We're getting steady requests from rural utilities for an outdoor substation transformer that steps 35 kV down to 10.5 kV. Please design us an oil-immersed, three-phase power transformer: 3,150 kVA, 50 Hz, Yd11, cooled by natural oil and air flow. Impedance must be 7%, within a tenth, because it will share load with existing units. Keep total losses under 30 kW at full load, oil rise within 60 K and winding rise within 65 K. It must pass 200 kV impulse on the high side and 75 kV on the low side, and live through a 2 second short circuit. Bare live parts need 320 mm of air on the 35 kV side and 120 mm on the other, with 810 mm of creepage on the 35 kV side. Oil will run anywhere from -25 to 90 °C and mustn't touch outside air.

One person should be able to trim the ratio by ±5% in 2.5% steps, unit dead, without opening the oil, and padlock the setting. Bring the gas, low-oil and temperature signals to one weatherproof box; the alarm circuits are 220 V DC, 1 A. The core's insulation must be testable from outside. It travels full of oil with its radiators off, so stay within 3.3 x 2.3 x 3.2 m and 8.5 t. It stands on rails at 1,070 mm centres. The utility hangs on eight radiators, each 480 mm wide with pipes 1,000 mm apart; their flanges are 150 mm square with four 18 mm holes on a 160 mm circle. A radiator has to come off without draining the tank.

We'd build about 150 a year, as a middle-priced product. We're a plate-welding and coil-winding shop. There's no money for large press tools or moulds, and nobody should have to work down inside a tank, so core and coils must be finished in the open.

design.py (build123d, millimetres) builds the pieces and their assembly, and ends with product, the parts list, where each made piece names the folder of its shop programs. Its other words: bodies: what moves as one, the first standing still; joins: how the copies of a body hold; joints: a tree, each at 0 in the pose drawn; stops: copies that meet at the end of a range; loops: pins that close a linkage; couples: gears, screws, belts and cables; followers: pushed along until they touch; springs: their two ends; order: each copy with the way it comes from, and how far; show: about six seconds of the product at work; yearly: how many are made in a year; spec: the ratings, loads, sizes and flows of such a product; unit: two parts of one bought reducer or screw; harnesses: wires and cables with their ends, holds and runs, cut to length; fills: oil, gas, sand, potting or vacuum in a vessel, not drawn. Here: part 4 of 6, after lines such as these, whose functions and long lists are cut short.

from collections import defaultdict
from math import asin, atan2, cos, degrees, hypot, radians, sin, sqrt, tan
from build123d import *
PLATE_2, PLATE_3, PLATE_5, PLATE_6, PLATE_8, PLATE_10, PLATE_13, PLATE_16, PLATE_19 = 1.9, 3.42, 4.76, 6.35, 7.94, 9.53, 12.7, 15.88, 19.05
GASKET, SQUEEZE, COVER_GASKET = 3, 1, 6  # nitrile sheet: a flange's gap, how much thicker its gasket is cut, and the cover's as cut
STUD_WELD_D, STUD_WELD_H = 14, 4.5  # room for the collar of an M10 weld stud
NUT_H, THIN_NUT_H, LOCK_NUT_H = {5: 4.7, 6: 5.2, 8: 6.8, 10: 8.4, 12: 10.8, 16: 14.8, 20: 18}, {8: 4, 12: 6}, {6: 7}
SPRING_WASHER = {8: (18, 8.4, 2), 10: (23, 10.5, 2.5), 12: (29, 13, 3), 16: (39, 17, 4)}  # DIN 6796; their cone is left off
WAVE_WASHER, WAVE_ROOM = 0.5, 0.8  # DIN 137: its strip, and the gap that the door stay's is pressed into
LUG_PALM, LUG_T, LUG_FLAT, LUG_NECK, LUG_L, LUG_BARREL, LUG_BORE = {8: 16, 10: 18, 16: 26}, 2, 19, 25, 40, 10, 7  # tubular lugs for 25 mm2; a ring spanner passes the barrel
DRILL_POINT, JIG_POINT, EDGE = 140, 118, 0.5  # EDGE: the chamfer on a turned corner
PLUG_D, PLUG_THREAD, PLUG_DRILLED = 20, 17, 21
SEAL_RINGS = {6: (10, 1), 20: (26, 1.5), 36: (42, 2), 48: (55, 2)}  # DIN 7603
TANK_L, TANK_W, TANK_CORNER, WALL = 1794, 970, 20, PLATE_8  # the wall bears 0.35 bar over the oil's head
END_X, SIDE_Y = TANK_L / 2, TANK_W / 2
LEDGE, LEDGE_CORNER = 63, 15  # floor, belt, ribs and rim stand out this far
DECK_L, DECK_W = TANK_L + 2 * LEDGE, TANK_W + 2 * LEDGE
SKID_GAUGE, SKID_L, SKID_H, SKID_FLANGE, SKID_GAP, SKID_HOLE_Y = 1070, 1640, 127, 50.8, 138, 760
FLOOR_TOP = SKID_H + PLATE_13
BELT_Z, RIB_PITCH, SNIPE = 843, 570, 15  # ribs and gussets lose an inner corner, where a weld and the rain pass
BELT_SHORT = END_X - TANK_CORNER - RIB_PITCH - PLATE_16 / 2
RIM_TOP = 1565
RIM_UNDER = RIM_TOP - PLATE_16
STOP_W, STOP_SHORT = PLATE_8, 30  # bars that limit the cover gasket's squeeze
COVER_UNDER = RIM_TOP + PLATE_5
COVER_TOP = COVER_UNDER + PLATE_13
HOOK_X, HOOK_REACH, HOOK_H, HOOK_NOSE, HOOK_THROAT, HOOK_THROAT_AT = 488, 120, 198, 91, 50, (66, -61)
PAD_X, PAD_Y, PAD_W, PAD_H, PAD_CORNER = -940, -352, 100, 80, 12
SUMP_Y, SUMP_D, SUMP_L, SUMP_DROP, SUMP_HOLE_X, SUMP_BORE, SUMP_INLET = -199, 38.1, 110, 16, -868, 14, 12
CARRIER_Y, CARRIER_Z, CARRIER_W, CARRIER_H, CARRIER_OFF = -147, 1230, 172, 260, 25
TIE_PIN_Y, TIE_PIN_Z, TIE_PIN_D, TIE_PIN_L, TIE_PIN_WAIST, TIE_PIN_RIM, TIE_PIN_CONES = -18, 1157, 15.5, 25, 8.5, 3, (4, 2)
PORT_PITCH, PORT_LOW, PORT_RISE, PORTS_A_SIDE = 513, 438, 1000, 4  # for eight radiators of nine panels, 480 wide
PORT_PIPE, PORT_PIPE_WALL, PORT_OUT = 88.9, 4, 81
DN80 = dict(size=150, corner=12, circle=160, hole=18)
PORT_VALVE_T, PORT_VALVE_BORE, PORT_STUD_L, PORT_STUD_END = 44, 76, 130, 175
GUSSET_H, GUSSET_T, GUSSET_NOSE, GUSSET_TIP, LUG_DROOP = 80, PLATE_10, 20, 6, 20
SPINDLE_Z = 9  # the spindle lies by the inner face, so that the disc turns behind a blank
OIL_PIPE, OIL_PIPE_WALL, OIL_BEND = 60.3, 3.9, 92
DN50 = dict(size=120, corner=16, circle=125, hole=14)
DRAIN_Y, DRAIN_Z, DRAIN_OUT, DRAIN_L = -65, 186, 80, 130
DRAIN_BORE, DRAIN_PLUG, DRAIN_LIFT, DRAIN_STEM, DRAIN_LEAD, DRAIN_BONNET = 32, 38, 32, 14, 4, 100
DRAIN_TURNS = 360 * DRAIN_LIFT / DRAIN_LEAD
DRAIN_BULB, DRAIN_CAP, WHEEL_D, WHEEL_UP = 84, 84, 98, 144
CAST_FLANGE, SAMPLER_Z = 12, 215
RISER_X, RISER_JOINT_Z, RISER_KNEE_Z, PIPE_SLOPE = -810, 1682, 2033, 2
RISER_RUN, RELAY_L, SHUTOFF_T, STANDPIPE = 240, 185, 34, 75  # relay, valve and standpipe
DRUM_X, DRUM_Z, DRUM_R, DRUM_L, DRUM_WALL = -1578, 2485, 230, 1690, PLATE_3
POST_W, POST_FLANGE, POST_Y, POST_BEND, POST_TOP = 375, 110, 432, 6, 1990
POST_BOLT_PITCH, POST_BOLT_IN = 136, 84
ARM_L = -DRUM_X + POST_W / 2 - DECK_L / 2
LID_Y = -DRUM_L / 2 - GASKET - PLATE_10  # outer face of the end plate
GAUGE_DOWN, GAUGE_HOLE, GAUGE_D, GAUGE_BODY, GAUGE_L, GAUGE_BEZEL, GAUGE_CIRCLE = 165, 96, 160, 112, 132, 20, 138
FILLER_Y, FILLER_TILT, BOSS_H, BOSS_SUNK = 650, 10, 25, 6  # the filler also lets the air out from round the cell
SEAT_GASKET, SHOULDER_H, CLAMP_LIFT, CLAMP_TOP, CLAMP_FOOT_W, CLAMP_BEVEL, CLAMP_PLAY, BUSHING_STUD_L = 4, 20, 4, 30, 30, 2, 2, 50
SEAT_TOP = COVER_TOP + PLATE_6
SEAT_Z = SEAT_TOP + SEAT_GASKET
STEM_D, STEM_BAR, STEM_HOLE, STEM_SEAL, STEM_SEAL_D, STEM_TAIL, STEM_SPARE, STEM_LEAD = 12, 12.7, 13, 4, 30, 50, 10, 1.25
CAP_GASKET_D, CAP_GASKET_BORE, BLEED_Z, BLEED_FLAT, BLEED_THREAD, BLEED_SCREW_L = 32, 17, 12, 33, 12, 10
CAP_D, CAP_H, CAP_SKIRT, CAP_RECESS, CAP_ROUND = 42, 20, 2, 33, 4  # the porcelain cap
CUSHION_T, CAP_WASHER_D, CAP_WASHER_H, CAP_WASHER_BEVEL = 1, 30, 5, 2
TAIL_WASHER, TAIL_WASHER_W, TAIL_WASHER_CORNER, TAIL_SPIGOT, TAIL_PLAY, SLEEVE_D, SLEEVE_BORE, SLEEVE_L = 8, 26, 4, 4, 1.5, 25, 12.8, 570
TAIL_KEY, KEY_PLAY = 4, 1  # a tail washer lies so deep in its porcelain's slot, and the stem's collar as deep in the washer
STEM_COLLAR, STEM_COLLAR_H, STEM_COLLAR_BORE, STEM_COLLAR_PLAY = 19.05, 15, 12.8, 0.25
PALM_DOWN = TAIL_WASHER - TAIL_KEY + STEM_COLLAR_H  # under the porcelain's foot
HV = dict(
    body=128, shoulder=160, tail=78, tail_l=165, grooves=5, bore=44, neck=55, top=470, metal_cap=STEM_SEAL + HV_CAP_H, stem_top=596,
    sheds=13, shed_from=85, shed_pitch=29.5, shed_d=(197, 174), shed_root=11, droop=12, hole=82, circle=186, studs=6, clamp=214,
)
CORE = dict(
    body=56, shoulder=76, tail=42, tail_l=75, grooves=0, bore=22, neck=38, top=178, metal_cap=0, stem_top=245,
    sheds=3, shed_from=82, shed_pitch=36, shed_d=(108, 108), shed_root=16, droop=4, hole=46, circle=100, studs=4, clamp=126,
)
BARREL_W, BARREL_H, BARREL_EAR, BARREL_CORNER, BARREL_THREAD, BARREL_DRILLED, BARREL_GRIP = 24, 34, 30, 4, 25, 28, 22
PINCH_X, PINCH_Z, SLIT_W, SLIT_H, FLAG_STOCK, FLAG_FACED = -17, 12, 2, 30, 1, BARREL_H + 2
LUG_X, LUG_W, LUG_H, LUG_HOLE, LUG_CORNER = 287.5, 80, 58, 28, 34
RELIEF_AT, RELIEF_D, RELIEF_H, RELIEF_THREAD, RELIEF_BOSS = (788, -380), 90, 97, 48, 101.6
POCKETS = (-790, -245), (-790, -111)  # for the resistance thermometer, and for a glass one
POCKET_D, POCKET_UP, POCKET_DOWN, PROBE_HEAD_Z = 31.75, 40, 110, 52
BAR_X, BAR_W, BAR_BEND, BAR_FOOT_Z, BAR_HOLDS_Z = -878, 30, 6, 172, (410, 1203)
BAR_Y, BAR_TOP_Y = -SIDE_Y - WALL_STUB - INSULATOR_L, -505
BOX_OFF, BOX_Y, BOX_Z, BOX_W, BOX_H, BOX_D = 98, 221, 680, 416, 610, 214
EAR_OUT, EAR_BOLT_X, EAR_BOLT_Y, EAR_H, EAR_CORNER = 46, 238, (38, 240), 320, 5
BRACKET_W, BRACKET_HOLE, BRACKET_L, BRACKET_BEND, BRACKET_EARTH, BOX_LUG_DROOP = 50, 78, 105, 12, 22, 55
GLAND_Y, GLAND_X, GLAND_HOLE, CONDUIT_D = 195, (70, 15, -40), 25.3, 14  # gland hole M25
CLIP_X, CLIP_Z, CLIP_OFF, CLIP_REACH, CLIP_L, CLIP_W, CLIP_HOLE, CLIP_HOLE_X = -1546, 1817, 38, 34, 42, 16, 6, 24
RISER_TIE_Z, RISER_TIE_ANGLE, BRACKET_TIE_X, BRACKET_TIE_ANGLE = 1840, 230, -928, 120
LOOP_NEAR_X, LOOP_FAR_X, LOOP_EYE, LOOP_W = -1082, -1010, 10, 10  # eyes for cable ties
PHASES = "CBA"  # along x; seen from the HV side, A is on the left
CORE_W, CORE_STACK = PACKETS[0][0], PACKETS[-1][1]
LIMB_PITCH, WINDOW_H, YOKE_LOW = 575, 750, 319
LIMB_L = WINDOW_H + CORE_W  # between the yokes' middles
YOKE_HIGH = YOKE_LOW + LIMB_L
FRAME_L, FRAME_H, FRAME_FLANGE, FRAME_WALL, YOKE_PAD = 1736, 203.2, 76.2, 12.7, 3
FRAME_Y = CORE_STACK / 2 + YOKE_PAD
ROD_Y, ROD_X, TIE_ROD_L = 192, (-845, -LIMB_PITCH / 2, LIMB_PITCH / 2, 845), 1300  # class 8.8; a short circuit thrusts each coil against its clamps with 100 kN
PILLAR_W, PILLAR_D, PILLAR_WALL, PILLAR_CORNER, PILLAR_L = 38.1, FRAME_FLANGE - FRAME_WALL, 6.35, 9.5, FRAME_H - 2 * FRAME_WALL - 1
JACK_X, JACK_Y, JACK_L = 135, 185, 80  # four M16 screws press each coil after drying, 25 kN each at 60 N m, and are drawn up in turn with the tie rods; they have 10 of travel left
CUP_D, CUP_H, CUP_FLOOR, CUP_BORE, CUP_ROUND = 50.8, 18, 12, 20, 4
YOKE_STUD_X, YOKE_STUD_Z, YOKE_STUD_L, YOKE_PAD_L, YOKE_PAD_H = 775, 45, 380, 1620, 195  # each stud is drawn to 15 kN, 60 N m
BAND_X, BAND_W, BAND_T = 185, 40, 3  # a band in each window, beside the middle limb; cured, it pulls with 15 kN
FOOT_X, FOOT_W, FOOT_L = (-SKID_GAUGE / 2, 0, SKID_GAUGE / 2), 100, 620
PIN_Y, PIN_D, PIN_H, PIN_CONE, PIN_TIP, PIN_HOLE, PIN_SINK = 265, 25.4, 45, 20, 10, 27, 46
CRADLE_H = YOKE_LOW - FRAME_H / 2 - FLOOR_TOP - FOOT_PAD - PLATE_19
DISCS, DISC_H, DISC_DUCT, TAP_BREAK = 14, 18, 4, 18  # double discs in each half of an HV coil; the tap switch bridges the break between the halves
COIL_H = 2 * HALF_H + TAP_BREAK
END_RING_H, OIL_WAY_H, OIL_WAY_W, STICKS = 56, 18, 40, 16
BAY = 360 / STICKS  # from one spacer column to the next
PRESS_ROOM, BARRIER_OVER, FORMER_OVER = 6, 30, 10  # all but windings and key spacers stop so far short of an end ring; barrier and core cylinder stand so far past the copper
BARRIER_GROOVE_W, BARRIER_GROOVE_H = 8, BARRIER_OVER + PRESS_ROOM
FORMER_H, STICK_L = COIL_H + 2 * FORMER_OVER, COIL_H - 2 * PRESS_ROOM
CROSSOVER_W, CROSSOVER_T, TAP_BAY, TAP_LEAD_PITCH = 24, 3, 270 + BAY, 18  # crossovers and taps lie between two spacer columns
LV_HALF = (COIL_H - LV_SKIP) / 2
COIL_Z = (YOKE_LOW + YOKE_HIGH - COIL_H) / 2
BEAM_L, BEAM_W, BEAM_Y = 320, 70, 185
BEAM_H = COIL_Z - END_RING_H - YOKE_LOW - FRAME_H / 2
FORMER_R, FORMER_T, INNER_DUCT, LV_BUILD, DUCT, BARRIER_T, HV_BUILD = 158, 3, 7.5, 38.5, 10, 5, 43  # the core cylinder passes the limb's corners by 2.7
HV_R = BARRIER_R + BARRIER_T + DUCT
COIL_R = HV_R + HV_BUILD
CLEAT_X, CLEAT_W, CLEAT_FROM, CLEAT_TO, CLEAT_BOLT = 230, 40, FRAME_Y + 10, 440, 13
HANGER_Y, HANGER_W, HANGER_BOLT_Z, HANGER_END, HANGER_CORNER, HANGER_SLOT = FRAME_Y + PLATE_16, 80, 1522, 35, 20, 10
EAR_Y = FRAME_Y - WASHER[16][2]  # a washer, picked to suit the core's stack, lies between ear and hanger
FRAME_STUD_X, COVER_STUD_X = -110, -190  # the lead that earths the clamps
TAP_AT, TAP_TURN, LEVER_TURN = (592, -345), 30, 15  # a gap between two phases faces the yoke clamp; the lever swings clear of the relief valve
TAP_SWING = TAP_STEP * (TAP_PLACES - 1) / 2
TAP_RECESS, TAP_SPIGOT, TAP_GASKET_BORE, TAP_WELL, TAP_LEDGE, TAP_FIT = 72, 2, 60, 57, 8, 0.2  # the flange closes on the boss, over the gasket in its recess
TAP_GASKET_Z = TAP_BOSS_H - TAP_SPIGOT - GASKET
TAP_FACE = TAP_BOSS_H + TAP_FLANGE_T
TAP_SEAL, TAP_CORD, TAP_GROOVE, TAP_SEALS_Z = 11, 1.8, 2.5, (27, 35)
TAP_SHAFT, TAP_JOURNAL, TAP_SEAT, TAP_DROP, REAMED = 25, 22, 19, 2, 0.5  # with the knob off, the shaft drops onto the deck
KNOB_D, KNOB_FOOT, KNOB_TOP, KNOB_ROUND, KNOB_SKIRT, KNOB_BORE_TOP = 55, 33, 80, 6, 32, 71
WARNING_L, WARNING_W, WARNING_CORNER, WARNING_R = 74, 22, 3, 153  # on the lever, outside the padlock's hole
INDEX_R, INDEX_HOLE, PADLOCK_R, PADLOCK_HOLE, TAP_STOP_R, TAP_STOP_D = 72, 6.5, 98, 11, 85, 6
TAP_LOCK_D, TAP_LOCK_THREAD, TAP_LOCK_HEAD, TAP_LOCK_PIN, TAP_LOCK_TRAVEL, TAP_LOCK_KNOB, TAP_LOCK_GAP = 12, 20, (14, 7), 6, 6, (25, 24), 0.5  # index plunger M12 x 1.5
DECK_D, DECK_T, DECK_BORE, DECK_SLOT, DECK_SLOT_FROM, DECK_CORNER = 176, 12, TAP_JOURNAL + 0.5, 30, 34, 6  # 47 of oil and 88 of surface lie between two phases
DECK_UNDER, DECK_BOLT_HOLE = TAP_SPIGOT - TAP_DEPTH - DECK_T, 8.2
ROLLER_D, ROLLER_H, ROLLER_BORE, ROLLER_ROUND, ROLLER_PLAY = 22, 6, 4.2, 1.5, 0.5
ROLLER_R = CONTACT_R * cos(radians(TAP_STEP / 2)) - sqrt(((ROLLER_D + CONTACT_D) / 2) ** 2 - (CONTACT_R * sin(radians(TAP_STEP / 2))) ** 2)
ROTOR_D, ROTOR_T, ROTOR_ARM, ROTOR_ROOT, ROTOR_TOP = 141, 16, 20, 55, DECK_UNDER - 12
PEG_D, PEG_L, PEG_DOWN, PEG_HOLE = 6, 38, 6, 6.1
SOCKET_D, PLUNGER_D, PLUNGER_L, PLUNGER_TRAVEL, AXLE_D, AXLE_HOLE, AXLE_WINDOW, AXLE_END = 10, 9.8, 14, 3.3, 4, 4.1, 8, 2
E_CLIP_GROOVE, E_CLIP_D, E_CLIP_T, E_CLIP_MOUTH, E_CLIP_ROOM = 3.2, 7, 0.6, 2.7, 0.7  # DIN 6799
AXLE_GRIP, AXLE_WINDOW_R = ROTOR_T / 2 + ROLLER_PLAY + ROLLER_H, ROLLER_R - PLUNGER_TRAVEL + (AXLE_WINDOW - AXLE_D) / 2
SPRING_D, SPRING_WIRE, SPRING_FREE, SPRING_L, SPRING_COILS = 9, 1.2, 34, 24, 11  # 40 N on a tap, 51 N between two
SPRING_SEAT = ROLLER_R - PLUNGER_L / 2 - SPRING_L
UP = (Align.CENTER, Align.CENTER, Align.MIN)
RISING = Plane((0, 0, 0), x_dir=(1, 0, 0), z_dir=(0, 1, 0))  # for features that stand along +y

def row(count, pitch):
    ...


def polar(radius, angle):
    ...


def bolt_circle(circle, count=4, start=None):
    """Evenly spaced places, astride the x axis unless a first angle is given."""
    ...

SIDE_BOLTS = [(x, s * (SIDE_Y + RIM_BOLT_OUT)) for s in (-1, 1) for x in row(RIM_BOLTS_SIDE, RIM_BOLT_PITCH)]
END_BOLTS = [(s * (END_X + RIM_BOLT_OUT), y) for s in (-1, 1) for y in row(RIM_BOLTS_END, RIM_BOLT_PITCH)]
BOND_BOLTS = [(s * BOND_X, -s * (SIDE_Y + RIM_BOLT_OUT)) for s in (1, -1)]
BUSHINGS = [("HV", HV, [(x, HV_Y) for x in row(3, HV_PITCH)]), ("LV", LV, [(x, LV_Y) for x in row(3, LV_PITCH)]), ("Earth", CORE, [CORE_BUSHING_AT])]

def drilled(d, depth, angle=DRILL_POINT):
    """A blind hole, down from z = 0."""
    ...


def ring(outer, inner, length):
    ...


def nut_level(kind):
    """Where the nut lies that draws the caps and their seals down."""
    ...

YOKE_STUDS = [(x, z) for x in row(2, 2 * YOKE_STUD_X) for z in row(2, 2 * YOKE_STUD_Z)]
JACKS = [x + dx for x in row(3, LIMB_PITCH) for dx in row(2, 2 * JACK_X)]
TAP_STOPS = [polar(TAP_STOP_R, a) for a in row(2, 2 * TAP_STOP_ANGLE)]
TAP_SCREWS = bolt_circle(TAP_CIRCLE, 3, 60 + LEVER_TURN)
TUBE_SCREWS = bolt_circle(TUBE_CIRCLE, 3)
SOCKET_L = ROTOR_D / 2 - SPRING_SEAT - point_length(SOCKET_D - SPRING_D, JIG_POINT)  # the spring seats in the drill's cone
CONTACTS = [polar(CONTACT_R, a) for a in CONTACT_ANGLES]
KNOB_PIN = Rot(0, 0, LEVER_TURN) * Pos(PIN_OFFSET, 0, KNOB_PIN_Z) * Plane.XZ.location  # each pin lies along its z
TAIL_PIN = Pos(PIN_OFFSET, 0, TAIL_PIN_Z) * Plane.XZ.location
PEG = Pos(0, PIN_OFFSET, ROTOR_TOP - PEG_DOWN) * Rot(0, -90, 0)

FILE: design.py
def make_drive_plate():
    """Each arm guides a plunger over its whole length; the window round the axle keeps it in"""
    with BuildPart() as part:
        with BuildSketch(Plane.XY.offset(ROTOR_TOP)) as outline:
            with PolarLocations(ROTOR_D / 2, 3):
                Rectangle(ROTOR_D, ROTOR_ARM)
            fillet(outline.vertices().sort_by_distance((0, 0, 0))[:3], ROTOR_ROOT)
            Circle(ROTOR_D / 2, mode=Mode.INTERSECT)
            Circle(TAP_SEAT / 2, mode=Mode.SUBTRACT)
            with PolarLocations(AXLE_WINDOW_R, 3):
                Circle(AXLE_WINDOW / 2, mode=Mode.SUBTRACT)
        extrude(amount=-ROTOR_T)
        with Locations((0, 0, ROTOR_TOP - ROTOR_T / 2)), PolarLocations(ROTOR_D / 2, 3):
            add(drilled(SOCKET_D, SOCKET_L, JIG_POINT), rotation=(0, 90, 0), mode=Mode.SUBTRACT)
        with Locations(PEG * Pos(0, 0, PEG_L)):
            add(drilled(PEG_HOLE, 1.5 * PEG_L), mode=Mode.SUBTRACT)
    return part.part


def make_rotor_peg():
    with BuildPart() as part:
        Cylinder(PEG_D / 2, PEG_L)
        chamfer(part.edges().sort_by(Axis.Z)[0], EDGE)
    return part.part


def make_contact_ring():
    """Two to a phase; they roll from one pair of contacts to the next"""
    with BuildPart() as part:
        Cylinder(ROLLER_D / 2, ROLLER_H, align=UP)
        fillet(part.edges().filter_by(GeomType.CIRCLE), ROLLER_ROUND)
        Hole(ROLLER_BORE / 2)
    return part.part


def make_contact_plunger():
    """The rings' axle passes through its middle, so that their side load can't cock it"""
    with BuildPart() as part:
        Cylinder(PLUNGER_D / 2, PLUNGER_L)
        chamfer(part.edges().filter_by(GeomType.CIRCLE), EDGE)
        Cylinder(AXLE_HOLE / 2, PLUNGER_D, rotation=(90, 0, 0), mode=Mode.SUBTRACT)
    return part.part


def make_contact_axle():
    with BuildPart() as part:
        Cylinder(AXLE_D / 2, 2 * (AXLE_GRIP + AXLE_END))
        with Locations((0, 0, AXLE_GRIP), (0, 0, -AXLE_GRIP - E_CLIP_ROOM)):
            add(ring(E_CLIP_D, E_CLIP_GROOVE, E_CLIP_ROOM), mode=Mode.SUBTRACT)
    return part.part


def make_axle_clip():
    with BuildPart() as part:
        add(ring(E_CLIP_D, E_CLIP_GROOVE, E_CLIP_T))
        Box(E_CLIP_D, E_CLIP_MOUTH, E_CLIP_T, align=(Align.MIN, Align.CENTER, Align.MIN), mode=Mode.SUBTRACT)
    return part.part


def make_contact_spring():
    return ring(SPRING_D, SPRING_D - 2 * SPRING_WIRE, SPRING_L)


# ================================================================ layout: where each copy stands, what joins it, and its step of assembly
PLACES, BODIES = defaultdict(list), {"tank": []}
JOINS, JOINTS, STOPS, LOOPS, SPRINGS, FOLLOWERS = [], [], [], [], [], []
X, Y, Z = Vector(1, 0, 0), Vector(0, 1, 0), Vector(0, 0, 1)
FRONT, ACROSS, END = Plane.XZ.location, Plane.YZ.location, Plane((0, 0, 0), x_dir=-Y, z_dir=-X).location  # faces toward -y, +x and -x, with their y up
BOTH, OVER = (Rot(0, 0, 0), Rot(0, 0, 180)), Rot(180, 0, 0)


def up(z):
    return Pos(0, 0, z)


def point(place, x=0, y=0, z=0):
    return [round(v, 3) for v in (place * Pos(x, y, z)).position]


def way(place, x=0, y=0, z=1):
    return (place * Pos(x, y, z)).position - place.position


def put(piece, places):
    """Sets copies of a piece and gives their names."""
    had = len(PLACES[piece])
    PLACES[piece] += places
    return [f"{piece}-{had + k + 1}" for k in range(len(places))]


def one(piece, place):
    return put(piece, [place])[0]


def listed(names):
    return [names] if isinstance(names, str) else list(names)


def join(names, to, how):
    """Joins each copy to one other, or each to its own of a list; gives the names back."""
    others = listed(to)
    JOINS.extend([others[k * len(others) // len(listed(names))], name, how] for k, name in enumerate(listed(names)))
    return names


def weld(names, to):  # MAG fillets on the steelwork, TIG on stainless, arc-drawn studs
    return join(names, to, "weld")


def step(names, side=None, travel=100):
    return {"put": listed(names), **({"from": [round(v, 6) for v in side], "travel": travel} if side else {})}


def led_in(names, *moves):
    return {"put": listed(names), "path": [[round(v, 3) for v in move] for move in moves]}


def wound(names):
    return {"put": listed(names), "in_place": "wound"}


def group(name, steps):
    return {"group": name, "steps": steps}


def fastened(piece, places, travel, then=None):
    """Fasteners that leave along their own axis; where that way is barred, then gives each one's further moves."""
    names, side = put(piece, places), way(places[0])
    if not then:
        return [step(names, side, travel)]
    steps = {}
    for name, place in zip(names, places):
        own = led_in([], side * travel, *then(place.position))
        steps.setdefault(str(own), own)["put"].append(name)
    return list(steps.values())

def sideways(at):
    return [Y * (300 if at.Y > 0 else -300)]


def outward(centre, reach, *onward):
    """Away from the axis of a flange, and on."""
    return lambda at: [(at - centre.position - way(centre) * (at - centre.position).dot(way(centre))).normalized() * reach, *onward]


def nutted(places, d, travel=40, then=None):
    """Nuts on conical spring washers, on the faces at these places."""
    thick = SPRING_WASHER[d][2]
    return fastened(f"Spring washer M{d}", places, travel, then) + fastened(f"Nut M{d}", [p * up(thick) for p in places], travel - thick, then)


def flange_nutted(places, d, travel, then=None):
    return fastened(f"Flange nut M{d}", places, travel, then)


def screwed(places, d, length, kind="Bolt", then=None):
    return fastened(f"{kind} M{d}x{length}", places, length + 2, then)


def lock_screwed(places, d, length, then=None):
    """Bolts on conical spring washers, into tapped holes."""
    return fastened(f"Spring washer M{d}", places, length + 2, then) + screwed([p * up(SPRING_WASHER[d][2]) for p in places], d, length, then=then)


def wave_screwed(places, d, length):
    """Screws on wave washers, which keep them tight as the laminate settles."""
    return fastened(f"Wave washer M{d}", places, 60) + screwed([p * up(WAVE_WASHER) for p in places], d, length, "Screw")


def bolted(places, d, length, grip, then=None, heads=None):
    return screwed(places, d, length, then=heads) + flange_nutted([p * up(-grip) * OVER for p in places], d, length - grip + 0.5, then)


def around(place, circle, count=4, start=None):
    return [place * Pos(x, y) for x, y in bolt_circle(circle, count, start)]


def joint(name, kind, moves, at, axis, on="tank", **more):
    BODIES[name] = listed(moves)
    JOINTS.append({"name": name, "type": kind, "on": on, "moves": name, "at": at, "axis": [round(v, 6) for v in axis], **more})


def stop(name, at, *between):
    STOPS.append({"joint": name, "at": at, "between": list(between)})


def butterfly_valve(piece, name, place, opened):
    spindle = place * up(SPINDLE_Z)
    body, disc = one(f"{piece} body", place), one(f"{piece} disc", spindle * Rot(opened, 0, 0))
    joint(name, "hinge", disc, point(spindle), way(place, 1, 0, 0), range=[-opened, 90 - opened], holds_by=[body, disc])
    for end in (-opened, 90 - opened):
        stop(name, end, disc, body)
    return [body, disc]


def plugged(place, d, fitting=None):
    return [step(one(f"Sealing ring M{d}", place), way(place), 20), step(one(fitting or f"Plug M{d}", place * up(SEAL_RINGS[d][1])), way(place), 30)]


PORTS = [[turn * Pos(x, -SIDE_Y, z) * FRONT for x in row(PORTS_A_SIDE, PORT_PITCH) for z in (PORT_LOW, PORT_LOW + PORT_RISE)] for turn in BOTH]
BONDED = {k: bolt_circle(DN80["circle"])[2 if k else 3] for k in range(0, 2 * PORTS_A_SIDE, 2)}  # the stud of each lower port that has a lug under its inner nut
DRAIN = Pos(-END_X, DRAIN_Y, DRAIN_Z) * END
SUMP = Pos(-DECK_L / 2, SUMP_Y, SKID_H - SUMP_DROP) * END
BOX = Pos(-END_X - BOX_OFF, BOX_Y, BOX_Z) * END
EARS = [BOX * Pos(s * EAR_BOLT_X, y) for s in (1, -1) for y in EAR_BOLT_Y]
DRUM = Pos(DRUM_X, 0, DRUM_Z)
POSTS = [Pos(DRUM_X, 0) * turn * Pos(0, -POST_Y) for turn in BOTH]
POST_BOLTS = [p * Pos(-x, POST_BOLT_IN) for p in POSTS for x in row(3, POST_BOLT_PITCH)]
GAUGE = DRUM * Pos(0, LID_Y - GASKET, -GAUGE_DOWN) * FRONT
RELAY_LINE = Pos(RISER_X, 0, RISER_KNEE_Z) * Rot(0, PIPE_SLOPE, 0) * END
RELAY = RELAY_LINE * up(RISER_RUN + GASKET)
TAP = Pos(*TAP_AT, COVER_TOP) * Rot(0, 0, TAP_TURN)
FRAME_STUDS = [Pos(FRAME_STUD_X, -ROD_Y, YOKE_HIGH + FRAME_H / 2) * Rot(0, 0, -90), Pos(COVER_STUD_X, -ROD_Y, COVER_UNDER) * Rot(0, 0, -90) * OVER]
SAMPLER = Pos(END_X - WALL, 0, SAMPLER_Z) * ACROSS
THERMOMETER, SPARE_POCKET = (Pos(*at, COVER_TOP + POCKET_UP) for at in POCKETS)
WEB_Y = POST_Y - POST_FLANGE / 2
ARM_LOOPS = [Pos(x, y, RIM_TOP) * Rot(0, 0, -90) for x, y in ((LOOP_NEAR_X, -WEB_Y), (LOOP_FAR_X, WEB_Y))]
BRACKET_TIE = Pos(BRACKET_TIE_X, BOX_Y - EAR_BOLT_X - BRACKET_HOLE + PLATE_6 / 2, BOX_Z + EAR_BOLT_Y[1] + (BRACKET_W + CONDUIT_D) / 2)
POST_TIE = Pos(CLIP_X, -POST_Y - CLIP_OFF, CLIP_Z) * FRONT
RISER_TIE = Pos(RISER_X, 0, RISER_TIE_Z) * Pos(*polar((OIL_PIPE + CONDUIT_D) / 2, RISER_TIE_ANGLE))


def lay_tank():
    floor = one("Tank floor", up(SKID_H))
    walls = [one("Near wall", up(FLOOR_TOP)), one("Far wall", up(FLOOR_TOP) * BOTH[1])]
    skids = put("Skid channel", [Pos(x, 0, SKID_H / 2) * turn * Pos(-SKID_GAP / 2, 0) * Rot(0, 0, 90) for x in row(2, SKID_GAUGE) for turn in BOTH])
    pins = put("Floor pin", [Pos(x, y, FLOOR_TOP) for x in row(2, SKID_GAUGE) for y in row(2, 2 * PIN_Y)])
    pads = put("Earth pad", [turn * Pos(PAD_X, PAD_Y, SKID_H) * END for turn in BOTH])
    steps = [step(floor), step(weld([*skids, *pads, one("Sump boss", SUMP)], floor), -Z), step(weld(pins, floor), Z)]
    steps += [step(weld(wall, floor), Z, RIM_TOP) for wall in walls]
    weld(*walls)
    ledge_y, ledges = -SIDE_Y - LEDGE / 2, []
    for turn, ports, pair in zip(BOTH, PORTS, (walls, walls[::-1])):
        out, along = way(turn, 0, -1, 0), way(turn, -1, 0, 0)
        plates = put("Skid end plate", [Pos(x, 0) * turn * Pos(0, PLATE_13 - SKID_L / 2, (SKID_H + PLATE_6) / 2) * FRONT for x in row(2, SKID_GAUGE)])
        ribs = put("Rib", [turn * Pos(x - PLATE_16 / 2, ledge_y, (FLOOR_TOP + RIM_UNDER) / 2) * ACROSS for x in row(3, RIB_PITCH)])
        belt = turn * up(BELT_Z - PLATE_13 / 2)
        bars = put("Belt bar", [belt * Pos(x, ledge_y) for x in row(2, RIB_PITCH)])
        shorts = put("Belt short bar", [belt * Pos(x, ledge_y) for x in row(2, TANK_L - 2 * TANK_CORNER - BELT_SHORT)])
        side, end, belt_end = one("Rim side bar", turn * Pos(0, ledge_y, RIM_UNDER)), one("Rim end bar", turn * up(RIM_UNDER)), one("Belt end bar", belt)
        stops = [one("Side stop", turn * Pos(0, (STOP_W - DECK_W) / 2, RIM_TOP)), one("End stop", turn * Pos((STOP_W - DECK_L) / 2, 0, RIM_TOP))]
        hooks = put("Lifting hook", [turn * Pos(x + PLATE_19 / 2, -SIDE_Y, RIM_UNDER) * END for x in row(2, 2 * HOOK_X)])
        pipes = put("Port pipe", [p * up(-WALL) for p in ports])
        gussets = put("Port gusset", [p * BOTH[k % 2] * Pos(GUSSET_T / 2, PORT_PIPE / 2) * Rot(0, -90, 0) for k, p in enumerate(ports)])
        flanges = put("Port flange", [p * up(PORT_OUT - PLATE_16) for p in ports])
        steps += [step(weld(plates, skids), out), step(weld(side, pair[0]), out), step(weld([end, belt_end], pair[0]), along), step(weld(stops, [side, end]), Z)]
        steps += [step(weld(names, pair), out, 150) for names in (ribs, bars, shorts, hooks, pipes, gussets)] + [step(weld(flanges, pipes), out)]
        for names, to in ((side, pair[1]), (gussets, flanges), (ribs, floor), (ribs + hooks, side), (bars, ribs[:2]), (bars, ribs[1:]), (shorts, ribs[::2])):
            weld(names, to)
        ledges.append((side, end, shorts, belt_end))
    for (side, end, shorts, belt_end), (_, far_end, _, far_belt_end) in (ledges, ledges[::-1]):
        weld([end, far_end], side)
        weld([belt_end, far_belt_end], shorts)
    webs = put("Arm web", [Pos(-END_X, y + PLATE_10 / 2, RIM_UNDER) * FRONT for y in row(2, 2 * WEB_Y)])
    tops = put("Arm flange", [Pos(-(DECK_L + ARM_L) / 2, -WEB_Y, RIM_UNDER), Pos(-(DECK_L + ARM_L) / 2, WEB_Y, RIM_TOP) * OVER])
    drain = one("Drain pipe", DRAIN * up(-WALL))
    small = [drain, one("Plate carrier", Pos(-END_X, CARRIER_Y, CARRIER_Z) * END), one("Tie pin", Pos(-END_X, TIE_PIN_Y, TIE_PIN_Z) * END)]
    small += put("Box bracket", [p * Pos(BRACKET_HOLE, 0, -BOX_OFF) for p in EARS])
    stubs = put("Wall stub", [Pos(BAR_X, -SIDE_Y, z) * FRONT for z in BAR_HOLDS_Z])
    steps += [step(weld(webs + small, walls[0]), -X, 150), step(weld(tops, webs), Z), step(weld(stubs, walls[0]), -Y, 150)]
    steps.append(step(weld(one("Sampling boss", SAMPLER), walls[1]), X))
    weld(tops, "Rim end bar-1")
    steps.append(step(weld(put("Cable loop", ARM_LOOPS), tops), Z))
    return steps + [step(weld(one("Drain flange", DRAIN * up(DRAIN_OUT - PLATE_13)), drain), -X)]


def lay_clamps(cross_bar, bars_x, z, flip, lead_side):
    """Pads, channels, studs and bands that squeeze one yoke, and the bars across its back."""
    steps, pads = [], []
    for turn in BOTH:
        out = way(turn, 0, 1, 0)
        place = turn * Pos(0, FRAME_Y, z) * flip
        clamp = one("Yoke clamp", place)
        pillars = put("Rod pillar", [place * Pos(x, FRAME_WALL + PILLAR_D / 2, FRAME_WALL - FRAME_H / 2) for x in ROD_X])
        dressed = [step(clamp), step(weld(pillars, clamp), out)]
        if z == YOKE_HIGH:
            hangers = put("Hanger plate", [turn * Pos(x, HANGER_Y, z + FRAME_H / 2) * FRONT for x in row(2, 2 * LUG_X)])
            stud = put("Weld stud M10x20", FRAME_STUDS[:1]) if turn is lead_side else []
            dressed.append(step(weld(hangers + stud, clamp), Z))
        if turn is lead_side:
            cleats = [Pos(x, 0, z) * turn * flip * up(FRAME_H / 2) for x in row(2, 2 * CLEAT_X)]
            dressed += fastened("Lead cleat", cleats, 50) + bolted([p * Pos(0, ROD_Y, CLEAT_W) for p in cleats], 12, 70, CLEAT_W + FRAME_WALL, sideways)
        pads.append(one("Yoke pad", turn * Pos(0, FRAME_Y, z) * FRONT))
        dressed.append(step(join(pads[-1], clamp, "glue"), -out))
        steps += [group(clamp.lower(), dressed), step("@" + clamp.lower(), out, 200)]
    blocks = put("Core end block", [turn * Pos(YOKE_STUD_X, CORE_STACK / 2, z) * FRONT for turn in BOTH])
    steps += [step(block, way(turn, 1, 0, 0), 200) for block, turn in zip(join(blocks, pads, "glue"), BOTH)]
    spots = [Pos(x, 0, z + rise) for x, rise in YOKE_STUDS]
    steps.append(step(put(f"Stud M20x{YOKE_STUD_L}", [p * FRONT * up(YOKE_STUD_L / 2) for p in spots]), -Y, YOKE_STUD_L + 100))
    for turn in BOTH:
        steps += flange_nutted([p * turn * FRONT * up(FRAME_Y + FRAME_WALL) for p in spots], 20, 100)
    steps.append(wound(join(put("Yoke band", [Pos(x, 0, z) * ACROSS for x in row(2, 2 * BAND_X)]), f"Yoke-{len(PLACES['Yoke'])}", "glue")))
    backs = [Pos(x, 0, z) * flip * up(-FRAME_H / 2 - CRADLE_H) for x in bars_x]
    steps += [step(put("Yoke cradle", backs), -way(flip)), step(put(cross_bar, [p * up(-PLATE_19) for p in backs]), -way(flip))]
    return steps + lock_screwed([p * Pos(0, y, CRADLE_H + FRAME_WALL) for p in backs for y in row(2, 2 * ROD_Y)], 16, 90, sideways)


def lay_coils(x, phase):
    """Each coil is wound on its cylinder, and lowered over the limb with it; the LV coil is wedged before the HV coil goes on."""
    foot, middle = Pos(x, 0, COIL_Z), Pos(x, 0, COIL_Z + COIL_H / 2)

    def round_it(piece, count, start, radius, rise=0):
        return put(piece, [foot * Rot(0, 0, start + 360 * k / count) * Pos(radius, 0, rise) for k in range(count)])

    former, coil, barrier = one("Core cylinder", foot * up(-FORMER_OVER)), one("LV coil", foot), one("Barrier cylinder", foot * up(-BARRIER_GROOVE_H))
    inner, outer = join([one(piece, foot * up(PRESS_ROOM)) for piece in ("Inner ladder", "Outer ladder")], coil, "glue")
    join(inner, former, "glue")
    wedges = round_it("Edge wedge", 2, 0, 0, -FORMER_OVER) + round_it("Face wedge", 2, 90, 0, -FORMER_OVER)
    wedges += put("Step wedge", [middle * turn * flip * up(-FORMER_H / 2) for turn in BOTH for flip in (BOTH[0], OVER)])
    columns = join(round_it("Spacer column", STICKS, BAY / 2, HV_R - DUCT), barrier, "glue")
    halves = put("HV coil", [middle * Rot(0, 0, TAP_BAY) * turn * up(TAP_BREAK / 2) for turn in (BOTH[0], OVER)])
    collar = join(one("LV collar", foot * up(LV_HALF)), coil, "glue")
    locks = round_it("Duct stick", 2, 180, COIL_R, PRESS_ROOM)
    for half in halves:
        join(locks, half, "glue")
    low = group(f"LV winding {phase}", [step(former), wound(inner), wound(coil), wound(collar), wound(outer)])
    high = group(f"HV winding {phase}", [step(barrier), step(columns, Z, WINDOW_H), wound(halves), step(locks, Z, WINDOW_H)])
    return [low, step("@" + low["group"], Z, LIMB_L), step(join(wedges, former, "glue"), Z, LIMB_L), high, step("@" + high["group"], Z, LIMB_L)], locks


def lay_active_part():
    limbs = row(3, LIMB_PITCH)
    over_rings = COIL_Z + COIL_H + END_RING_H
    rods = [Pos(x, y) for x in ROD_X for y in row(2, 2 * ROD_Y)]
    steps = [step(one("Yoke", up(YOKE_LOW))), step(put("Outer limb", [turn * Pos(-LIMB_PITCH, 0, YOKE_LOW) for turn in BOTH]) + [one("Middle limb", up(YOKE_LOW))], Z, 400)]
    steps += lay_clamps("Core foot", FOOT_X, YOKE_LOW, BOTH[0], BOTH[0])
    pads = put("Foot pad", [Pos(x, 0, FLOOR_TOP) for x in FOOT_X])
    steps.append(step(join(pads, [f"Core foot-{k + 1}" for k in range(len(FOOT_X))], "glue"), -Z))
    rings = put("End ring", [Pos(x, 0, COIL_Z - END_RING_H) for x in limbs])
    beams = put("Coil beam", [Pos(x, y, YOKE_LOW + FRAME_H / 2) for x in limbs for y in row(2, 2 * BEAM_Y)])
    for k in range(2):
        join(beams[1 - k :: 2], f"Yoke clamp-{k + 1}", "glue")
    steps += [step(join(beams, rings, "glue"), Z, LIMB_L + 100), step(rings, Z, LIMB_L + 100)]
    boards = put("Phase board", [Pos(x - BARRIER_T / 2, 0, COIL_Z + COIL_H / 2) * ACROSS for x in row(4, LIMB_PITCH)])
    for k, (x, phase) in enumerate(zip(limbs, PHASES)):
        coils, sticks = lay_coils(x, phase)
        join(sticks, boards[k : k + 2], "glue")
        steps += coils
    rings = put("End ring", [Pos(x, 0, over_rings) * OVER for x in limbs])
    cups = [Pos(x, y, over_rings) for x in JACKS for y in row(2, 2 * JACK_Y)]
    steps += [step(boards, Z, LIMB_L), step(rings, Z, 400), step(one("Yoke", up(YOKE_HIGH) * OVER), Z, 400)]  # the top yoke is laced in sheet by sheet
    steps.append(step(join(put("Pressure cup", cups), rings, "glue"), Z, 400))
    steps += lay_clamps("Yoke bridge", row(2, SKID_GAUGE), YOKE_HIGH, Rot(0, 180, 0), BOTH[1])
    for k, turn in enumerate(BOTH):
        tubes = put("Tie rod tube", [turn * Pos(x, ROD_Y, YOKE_LOW + FRAME_H / 2) for x in ROD_X])
        steps.append(step(join(tubes, f"Yoke clamp-{k + 1}", "rests"), way(turn, 0, 1, 0), 400))
    steps.append(step(put(f"Stud M16x{TIE_ROD_L}", [p * up((YOKE_LOW + YOKE_HIGH + TIE_ROD_L) / 2) for p in rods]), Z, TIE_ROD_L + 100))
    steps += flange_nutted([p * up(YOKE_LOW - FRAME_H / 2) * OVER for p in rods], 16, 30, sideways) + flange_nutted([p * up(YOKE_HIGH + FRAME_H / 2) for p in rods], 16, 100)
    steps += fastened("Nut M16", [p * up(BEAM_H + FRAME_WALL) for p in cups], 10, sideways)  # they lock the jack screws
    return steps + screwed([p * up(CUP_FLOOR + JACK_L) for p in cups], 16, JACK_L, then=sideways)


def lay_bushing(name, kind, at, number):
    seat = Pos(*at, SEAT_Z)
    foot, head = seat * up(-kind["tail_l"]) * OVER, seat * up(kind["top"])
    cap, flag = head * up(kind["metal_cap"] + STEM_SEAL), seat * up(kind["stem_top"] - BARREL_GRIP) * BOTH[kind is HV]
    stem = one(f"{name} stem", seat)
    palm, over_stem = foot * up(PALM_DOWN), kind["stem_top"] + kind["tail_l"] + 10
    steps = [step(stem), step(join(one("Stem collar", palm * up(-STEM_COLLAR_H)), stem, "solder"), -Z), step(one(f"{name} tail washer", foot), Z, over_stem)]
    if kind is HV:
        steps.append(wound(join(one("Stem sleeve", seat * up(TAIL_KEY + TAIL_SPIGOT - kind["tail_l"])), stem, "glue")))
    body = one(f"{name} porcelain", seat)
    steps += [step(body, Z, over_stem), {"put": [join(one(f"{name} cushion", seat * up(SHOULDER_H)), body, "glue")], "in_place": "opened"}]
    stack = [("Cap gasket", head), ("HV cap", head * up(STEM_SEAL))] if kind["metal_cap"] else []
    stack += [("Stem seal", cap * up(-STEM_SEAL)), ("Porcelain cap", cap), ("Cap cushion", cap * up(CAP_H)), ("Cap washer", cap * up(CAP_H + CUSHION_T)), ("Brass nut M12", seat * up(nut_level(kind)))]
    steps += [step(one(piece, place), Z, 150) for piece, place in stack]
    if kind is HV:
        bleed = head * up(STEM_SEAL + BLEED_Z) * RISING.location
        steps += [step(one("Cap spring", bleed * up(STEM_BAR / 2)), Y), *plugged(bleed * up(BLEED_FLAT), 6, f"Bleed screw M6x{BLEED_SCREW_L}")]
    if kind is not CORE:
        steps += [step(one("Brass nut M12", flag * up(-NUT_H[12])), Z), step(one("Terminal flag", flag), Z), *lock_screwed([flag * Pos(PINCH_X, -BARREL_W / 2, PINCH_Z) * FRONT], 8, 25)]
    label = f"{name} bushing {number}"
    steps = [group(label, steps), step(one(f"{name} gasket", seat * up(-SEAT_GASKET)), Z), step("@" + label, Z, 400)]
    steps += [step(one("Lead palm", palm), -Z), step(one("Spring washer M12", palm * up(PLATE_6)), -Z), step(one("Brass nut M12", palm * up(PLATE_6 + SPRING_WASHER[12][2])), -Z)]
    steps += [led_in(one(f"{name} clamp", seat * turn), Z * (BUSHING_STUD_L - STUD_WELD_H + 1), way(turn, 0, kind["shed_d"][0] / 2 + 2, 0), Z * 700) for turn in BOTH]
    return steps + flange_nutted(around(seat * up(CLAMP_TOP), kind["circle"], kind["studs"]), 10, 20, outward(seat, 22, Z * 700))


def lay_tap_rotor(rotor, contacts):
    """Gives the steps, and the springs that turn with it"""
    steps, springs = [step(rotor)], []
    for k in range(3):
        arm = TAP * Rot(0, 0, 120 * k) * up(ROTOR_TOP - ROTOR_T / 2)
        seat, hub, out, name = arm * Pos(SPRING_SEAT, 0) * ACROSS, arm * Pos(ROLLER_R, 0), way(arm, 1, 0, 0), f"contact {k + 1}"
        spring, plunger, axle = one("Contact spring", seat), one("Contact plunger", hub * ACROSS), one("Contact axle", hub)
        clips = put("Axle clip", [hub * turn * up(AXLE_GRIP) * BOTH[1] for turn in (BOTH[0], OVER)])
        rollers = put("Contact ring", [hub * turn * up(AXLE_GRIP - ROLLER_H - ROLLER_PLAY / 2) for turn in (BOTH[0], OVER)])
        joint(name, "slide", [plunger, axle, *join(clips, axle, "snap")], point(hub), out, on="tap", range=[-PLUNGER_TRAVEL, 0])
        for roller, level in zip(rollers, ("upper", "lower")):
            joint(f"{level} ring {k + 1}", "hinge", roller, point(hub), Z, on=name)
        SPRINGS.append({"copy": spring, "from": ["tap", point(seat)], "to": [name, point(seat, z=SPRING_L)]})
        FOLLOWERS.append({"joint": name, "between": [rollers[0], *contacts[6 * k : 6 * k + 6]], "toward": 1})
        steps += [step(spring, out, 50), step(plunger, out, 20), step(axle, Z, 40), step(rollers[0], Z, 20), step(rollers[1], -Z, 20), step(clips, out, 20)]
        springs.append(spring)
    return steps, springs


def lay_tap_switch():
    """Built and tried on the bench, and put up through the boss as one"""
    deck = TAP * up(DECK_UNDER)
    spots = [deck * Pos(*at) for at in CONTACTS]
    board, contacts = one("Contact deck", deck), put("Fixed contact", spots)
    unit = [step(board), step(contacts, -Z), step(put("Wave washer M6", [p * up(DECK_T) for p in spots]), Z), step(put("Brass nut M6", [p * up(DECK_T + WAVE_WASHER) for p in spots]), Z)]
    unit += [step(join(one("Tap tube", TAP), board, "glue"), Z), *screwed([deck * Pos(*at) * OVER for at in TUBE_SCREWS], 8, 30, "Insulating bolt")]
    shaft, spindle, pin, peg = one("Tap shaft", TAP), one("Tap spindle", TAP), one("Spring pin 5x24", TAP * TAIL_PIN * up(-12)), one("Rotor peg", TAP * PEG)
    rotor = one("Drive plate", TAP)
    sprung, springs = lay_tap_rotor(rotor, contacts)
    join([shaft, spindle], pin, "press")
    join([shaft, rotor], peg, "glue")
    unit += [group("tap drive", [step(shaft), step(spindle, Z), step(pin, way(TAP * TAIL_PIN))]), step("@tap drive", Z, 200)]
    unit += [group("tap rotor", sprung), step("@tap rotor", -Z), step(peg, way(TAP * PEG))]
    seals = put("Tap shaft seal", [TAP * up(z) for z in TAP_SEALS_Z])
    steps = [group("tap switch", unit), step("@tap switch", -Z, 200), *wave_screwed([TAP * Pos(*at, TAP_LEDGE) for at in TUBE_SCREWS], 6, 25), step(seals, Z)]
    return steps + lay_tap_head(spindle, [shaft, pin, peg, rotor, *seals, *springs])


def lay_tap_head(spindle, driven):
    """The index plate's screws are tightened last, with the rings on a tap and the lock's pin in its hole."""
    head = TAP * Rot(0, 0, LEVER_TURN)
    index = one("Index plate", head * up(TAP_FACE))
    ends = join(put("Spring pin 6x18", [head * Pos(*at, TAP_FACE) for at in TAP_STOPS]), index, "press")
    steps = [step(one("Tap gasket", TAP * up(TAP_GASKET_Z)), Z), step(one("Tap housing", head), Z), group("tap index", [step(index), step(ends, Z)]), step("@tap index", Z)]
    steps += wave_screwed([TAP * Pos(*at, TAP_FACE + PLATE_6) for at in TAP_SCREWS], 6, 20)
    knob, lever, pin = one("Tap knob", TAP), one("Tap lever", head * up(KNOB_FOOT)), one("Spring pin 5x50", TAP * KNOB_PIN * up(-25))
    warning = one("Warning plate", head * Pos(WARNING_R, 0, KNOB_FOOT + PLATE_10))
    join([knob, spindle], pin, "press")
    seat = head * Pos(INDEX_R, 0, TAP_FACE + PLATE_6 + TAP_LOCK_GAP + TAP_LOCK_THREAD)
    body, lock, nut = one("Tap lock body", seat), one("Tap lock pin", seat), one("Tap lock nut", head * Pos(INDEX_R, 0, KNOB_FOOT + PLATE_10))
    joint("tap", "hinge", [*driven, spindle, knob, lever, warning, pin, body, nut], point(TAP), Z, range=[-TAP_SWING, TAP_SWING], after={"tap lock": TAP_LOCK_TRAVEL}, holds_by=[lock, index])
    joint("tap lock", "slide", lock, point(seat), Z, on="tap", range=[0, TAP_LOCK_TRAVEL])
    for at, end_pin in zip((-TAP_SWING, TAP_SWING), ends):
        stop("tap", at, lever, end_pin)
    handle = [step(knob), step(weld(lever, knob), way(head, 1, 0, 0)), step(weld(warning, lever), Z), group("tap lock", [step([body, lock]), step(nut, -Z)]), step("@tap lock", Z)]
    return steps + [group("tap handle", handle), step("@tap handle", Z), step(pin, way(TAP * KNOB_PIN), 60)]


HANGERS = [[turn * Pos(x, -EAR_Y, HANGER_BOLT_Z) * FRONT for x in row(2, 2 * LUG_X)] for turn in BOTH]


def lay_cover():
    cover = one("Cover", up(COVER_UNDER))
    neck = one("Riser neck", Pos(RISER_X, 0, COVER_UNDER))
    above = [neck, one("Tap boss", TAP), one("Relief boss", Pos(*RELIEF_AT, COVER_TOP)), one("Cover stub", Pos(BAR_X, BAR_TOP_Y, COVER_TOP))]
    above += put("Thermometer pocket", [Pos(*at, COVER_TOP) for at in POCKETS]) + put("Cover lug", [Pos(x, PLATE_19 / 2, COVER_TOP) * FRONT for x in row(2, 2 * LUG_X)])
    studs = []
    for name, kind, places in BUSHINGS:
        for at in places:
            above.append(one(f"{name} seat", Pos(*at, COVER_TOP)))
            studs += weld(put(f"Weld stud M10x{BUSHING_STUD_L}", around(Pos(*at, SEAT_TOP), kind["circle"], kind["studs"])), above[-1])
    ears = put("Cover ear", [p * Pos(0, COVER_UNDER - HANGER_BOLT_Z) * OVER for side in HANGERS for p in side])
    beams = put("Cover beam", [Pos(x - PLATE_19 / 2, 0, COVER_UNDER) * ACROSS for x in row(2, 2 * LUG_X)])
    steps = [step(cover), step(weld(above, cover), Z, 150), step(studs, Z), step(weld([*ears, one("Weld stud M10x20", FRAME_STUDS[1])], cover), -Z)]
    steps += [step(weld(beams, cover), -Z), step(weld(one("Pipe flange", Pos(RISER_X, 0, RISER_JOINT_Z - PLATE_13)), neck), Z)]
    steps += lay_tap_switch()
    for name, kind, places in BUSHINGS:
        for k, at in enumerate(places):
            steps += lay_bushing(name, kind, at, k + 1)
    return steps

def lay_tanking():
    """The active part is hung under the cover and lowered into the tank with it."""
    hung = lay_active_part() + [group("cover", lay_cover()), step("@cover", Z, 400)]
    for side in HANGERS:
        hung += [led_in(one("Washer M16", p), X * HANGER_W, way(p) * 120, -Z * 60) for p in side]
        hung += lock_screwed([p * up(HANGER_Y - EAR_Y) for p in side], 16, 40)
    for place in FRAME_STUDS:
        hung += fastened("Cable lug M10", [place], 22, sideways) + nutted([place * up(LUG_T)], 10, 20, sideways)
    seal = one("Cover gasket", up(RIM_TOP))
    join([f"Rim {bar} bar-{k}" for bar in ("side", "end") for k in (1, 2)], seal, "glue")
    steps = [step(seal, Z), group("active part", hung), step("@active part", Z, RIM_TOP)]
    grip = COVER_TOP - RIM_UNDER
    steps += bolted([Pos(x, y, COVER_TOP) for x, y in SIDE_BOLTS], 12, 50, grip, sideways)
    steps += bolted([Pos(x, y, COVER_TOP) for x, y in END_BOLTS], 12, 50, grip, lambda at: [X * at.X])
    straps = [turn * Pos(*BOND_BOLTS[0], COVER_TOP) for turn in BOTH]
    steps += [step(one("Bonding strap", p), way(p, 0, -1, 0)) for p in straps]
    return steps + bolted([p * up(PLATE_2) for p in straps], 12, 55, grip + 2 * PLATE_2, sideways)


def lay_valves():
    steps = []
    for side, ports in enumerate(PORTS):
        out, faces = way(ports[0]), [p * up(PORT_OUT) for p in ports]
        steps.append(step(put("Port gasket", faces), out))
        seats = [p * up(GASKET) * Rot(0, 0, 90 if k % 2 else -90) for k, p in enumerate(faces)]  # heads up on the upper ports, down on the lower
        steps.append(step([name for k, p in enumerate(seats) for name in butterfly_valve("Radiator valve", f"radiator valve {len(seats) * side + k + 1}", p, 0)], out))
        steps += [step(put("Port gasket", [p * up(GASKET + PORT_VALVE_T) for p in faces]), out), step(put("Port blank", [p * up(2 * GASKET + PORT_VALVE_T) for p in faces]), out)]
        studs = [spot for p in faces for spot in around(p, DN80["circle"])]
        steps.append(step(put(f"Stud M16x{PORT_STUD_L}", [p * up(PORT_STUD_END - PORT_OUT) for p in studs]), out, PORT_STUD_L))
        for x, y in bolt_circle(DN80["circle"]):
            backs, bonded = [p * Pos(x, y, -PLATE_16) * OVER for p in faces], [k for k in BONDED if BONDED[k] == (x, y)]
            lugs = put("Cable lug M16", [backs[k] * Rot(0, 0, LUG_DROOP if x > 0 else 180 - LUG_DROOP) for k in bonded])
            nuts = put("Flange nut M16", [p * up(LUG_T * (k in bonded)) for k, p in enumerate(backs)])
            steps += [led_in(names, -out * 22, way(ports[0], 0.8 * x, min(y, 0), 0), out * 250) for names in (lugs, nuts) if names]
        steps += flange_nutted([p * up(2 * GASKET + PORT_VALVE_T + PLATE_6) for p in studs], 16, 50)
    valve = DRAIN * up(DRAIN_OUT + GASKET)
    spindle, beside = Pos(point(valve, z=DRAIN_L / 2)), outward(valve, 40, -X * 300)
    body, moving = one("Drain valve body", valve), [one("Drain valve stem", spindle), one("Drain valve wheel", spindle * up(WHEEL_UP))]
    joint("drain valve", "screw", moving, point(spindle), Z, pitch=DRAIN_LEAD, range=[0, DRAIN_TURNS])
    for end in (0, DRAIN_TURNS):
        stop("drain valve", end, moving[0], body)
    steps += [step(one("Pipe gasket", valve * up(-GASKET)), -X), step([body, *moving], -X), *lock_screwed(around(valve * up(CAST_FLANGE), DN50["circle"]), 12, 30, beside)]
    steps += [step(one("Pipe gasket", valve * up(DRAIN_L)), -X), step(one("Drain blank", valve * up(DRAIN_L + GASKET)), -X)]
    steps += bolted(around(valve * up(DRAIN_L + GASKET + PLATE_10), DN50["circle"]), 12, 40, PLATE_10 + GASKET + CAST_FLANGE, beside)
    relief = Pos(*RELIEF_AT, COVER_TOP + PLATE_16)
    sealed = relief * up(SEAL_RINGS[RELIEF_THREAD][1])
    steps += [step(one(f"Sealing ring M{RELIEF_THREAD}", relief), Z), step([one("Relief valve", sealed), one("Relief signal", sealed * up(RELIEF_H))], Z)]
    steps += plugged(SAMPLER * up(BOSS_H), PLUG_D, "Sampling valve")
    return steps + [step(one("Thermometer", THERMOMETER), Z, 300), step(one("Pocket cap", SPARE_POCKET * OVER), Z), *plugged(SUMP, PLUG_D)]
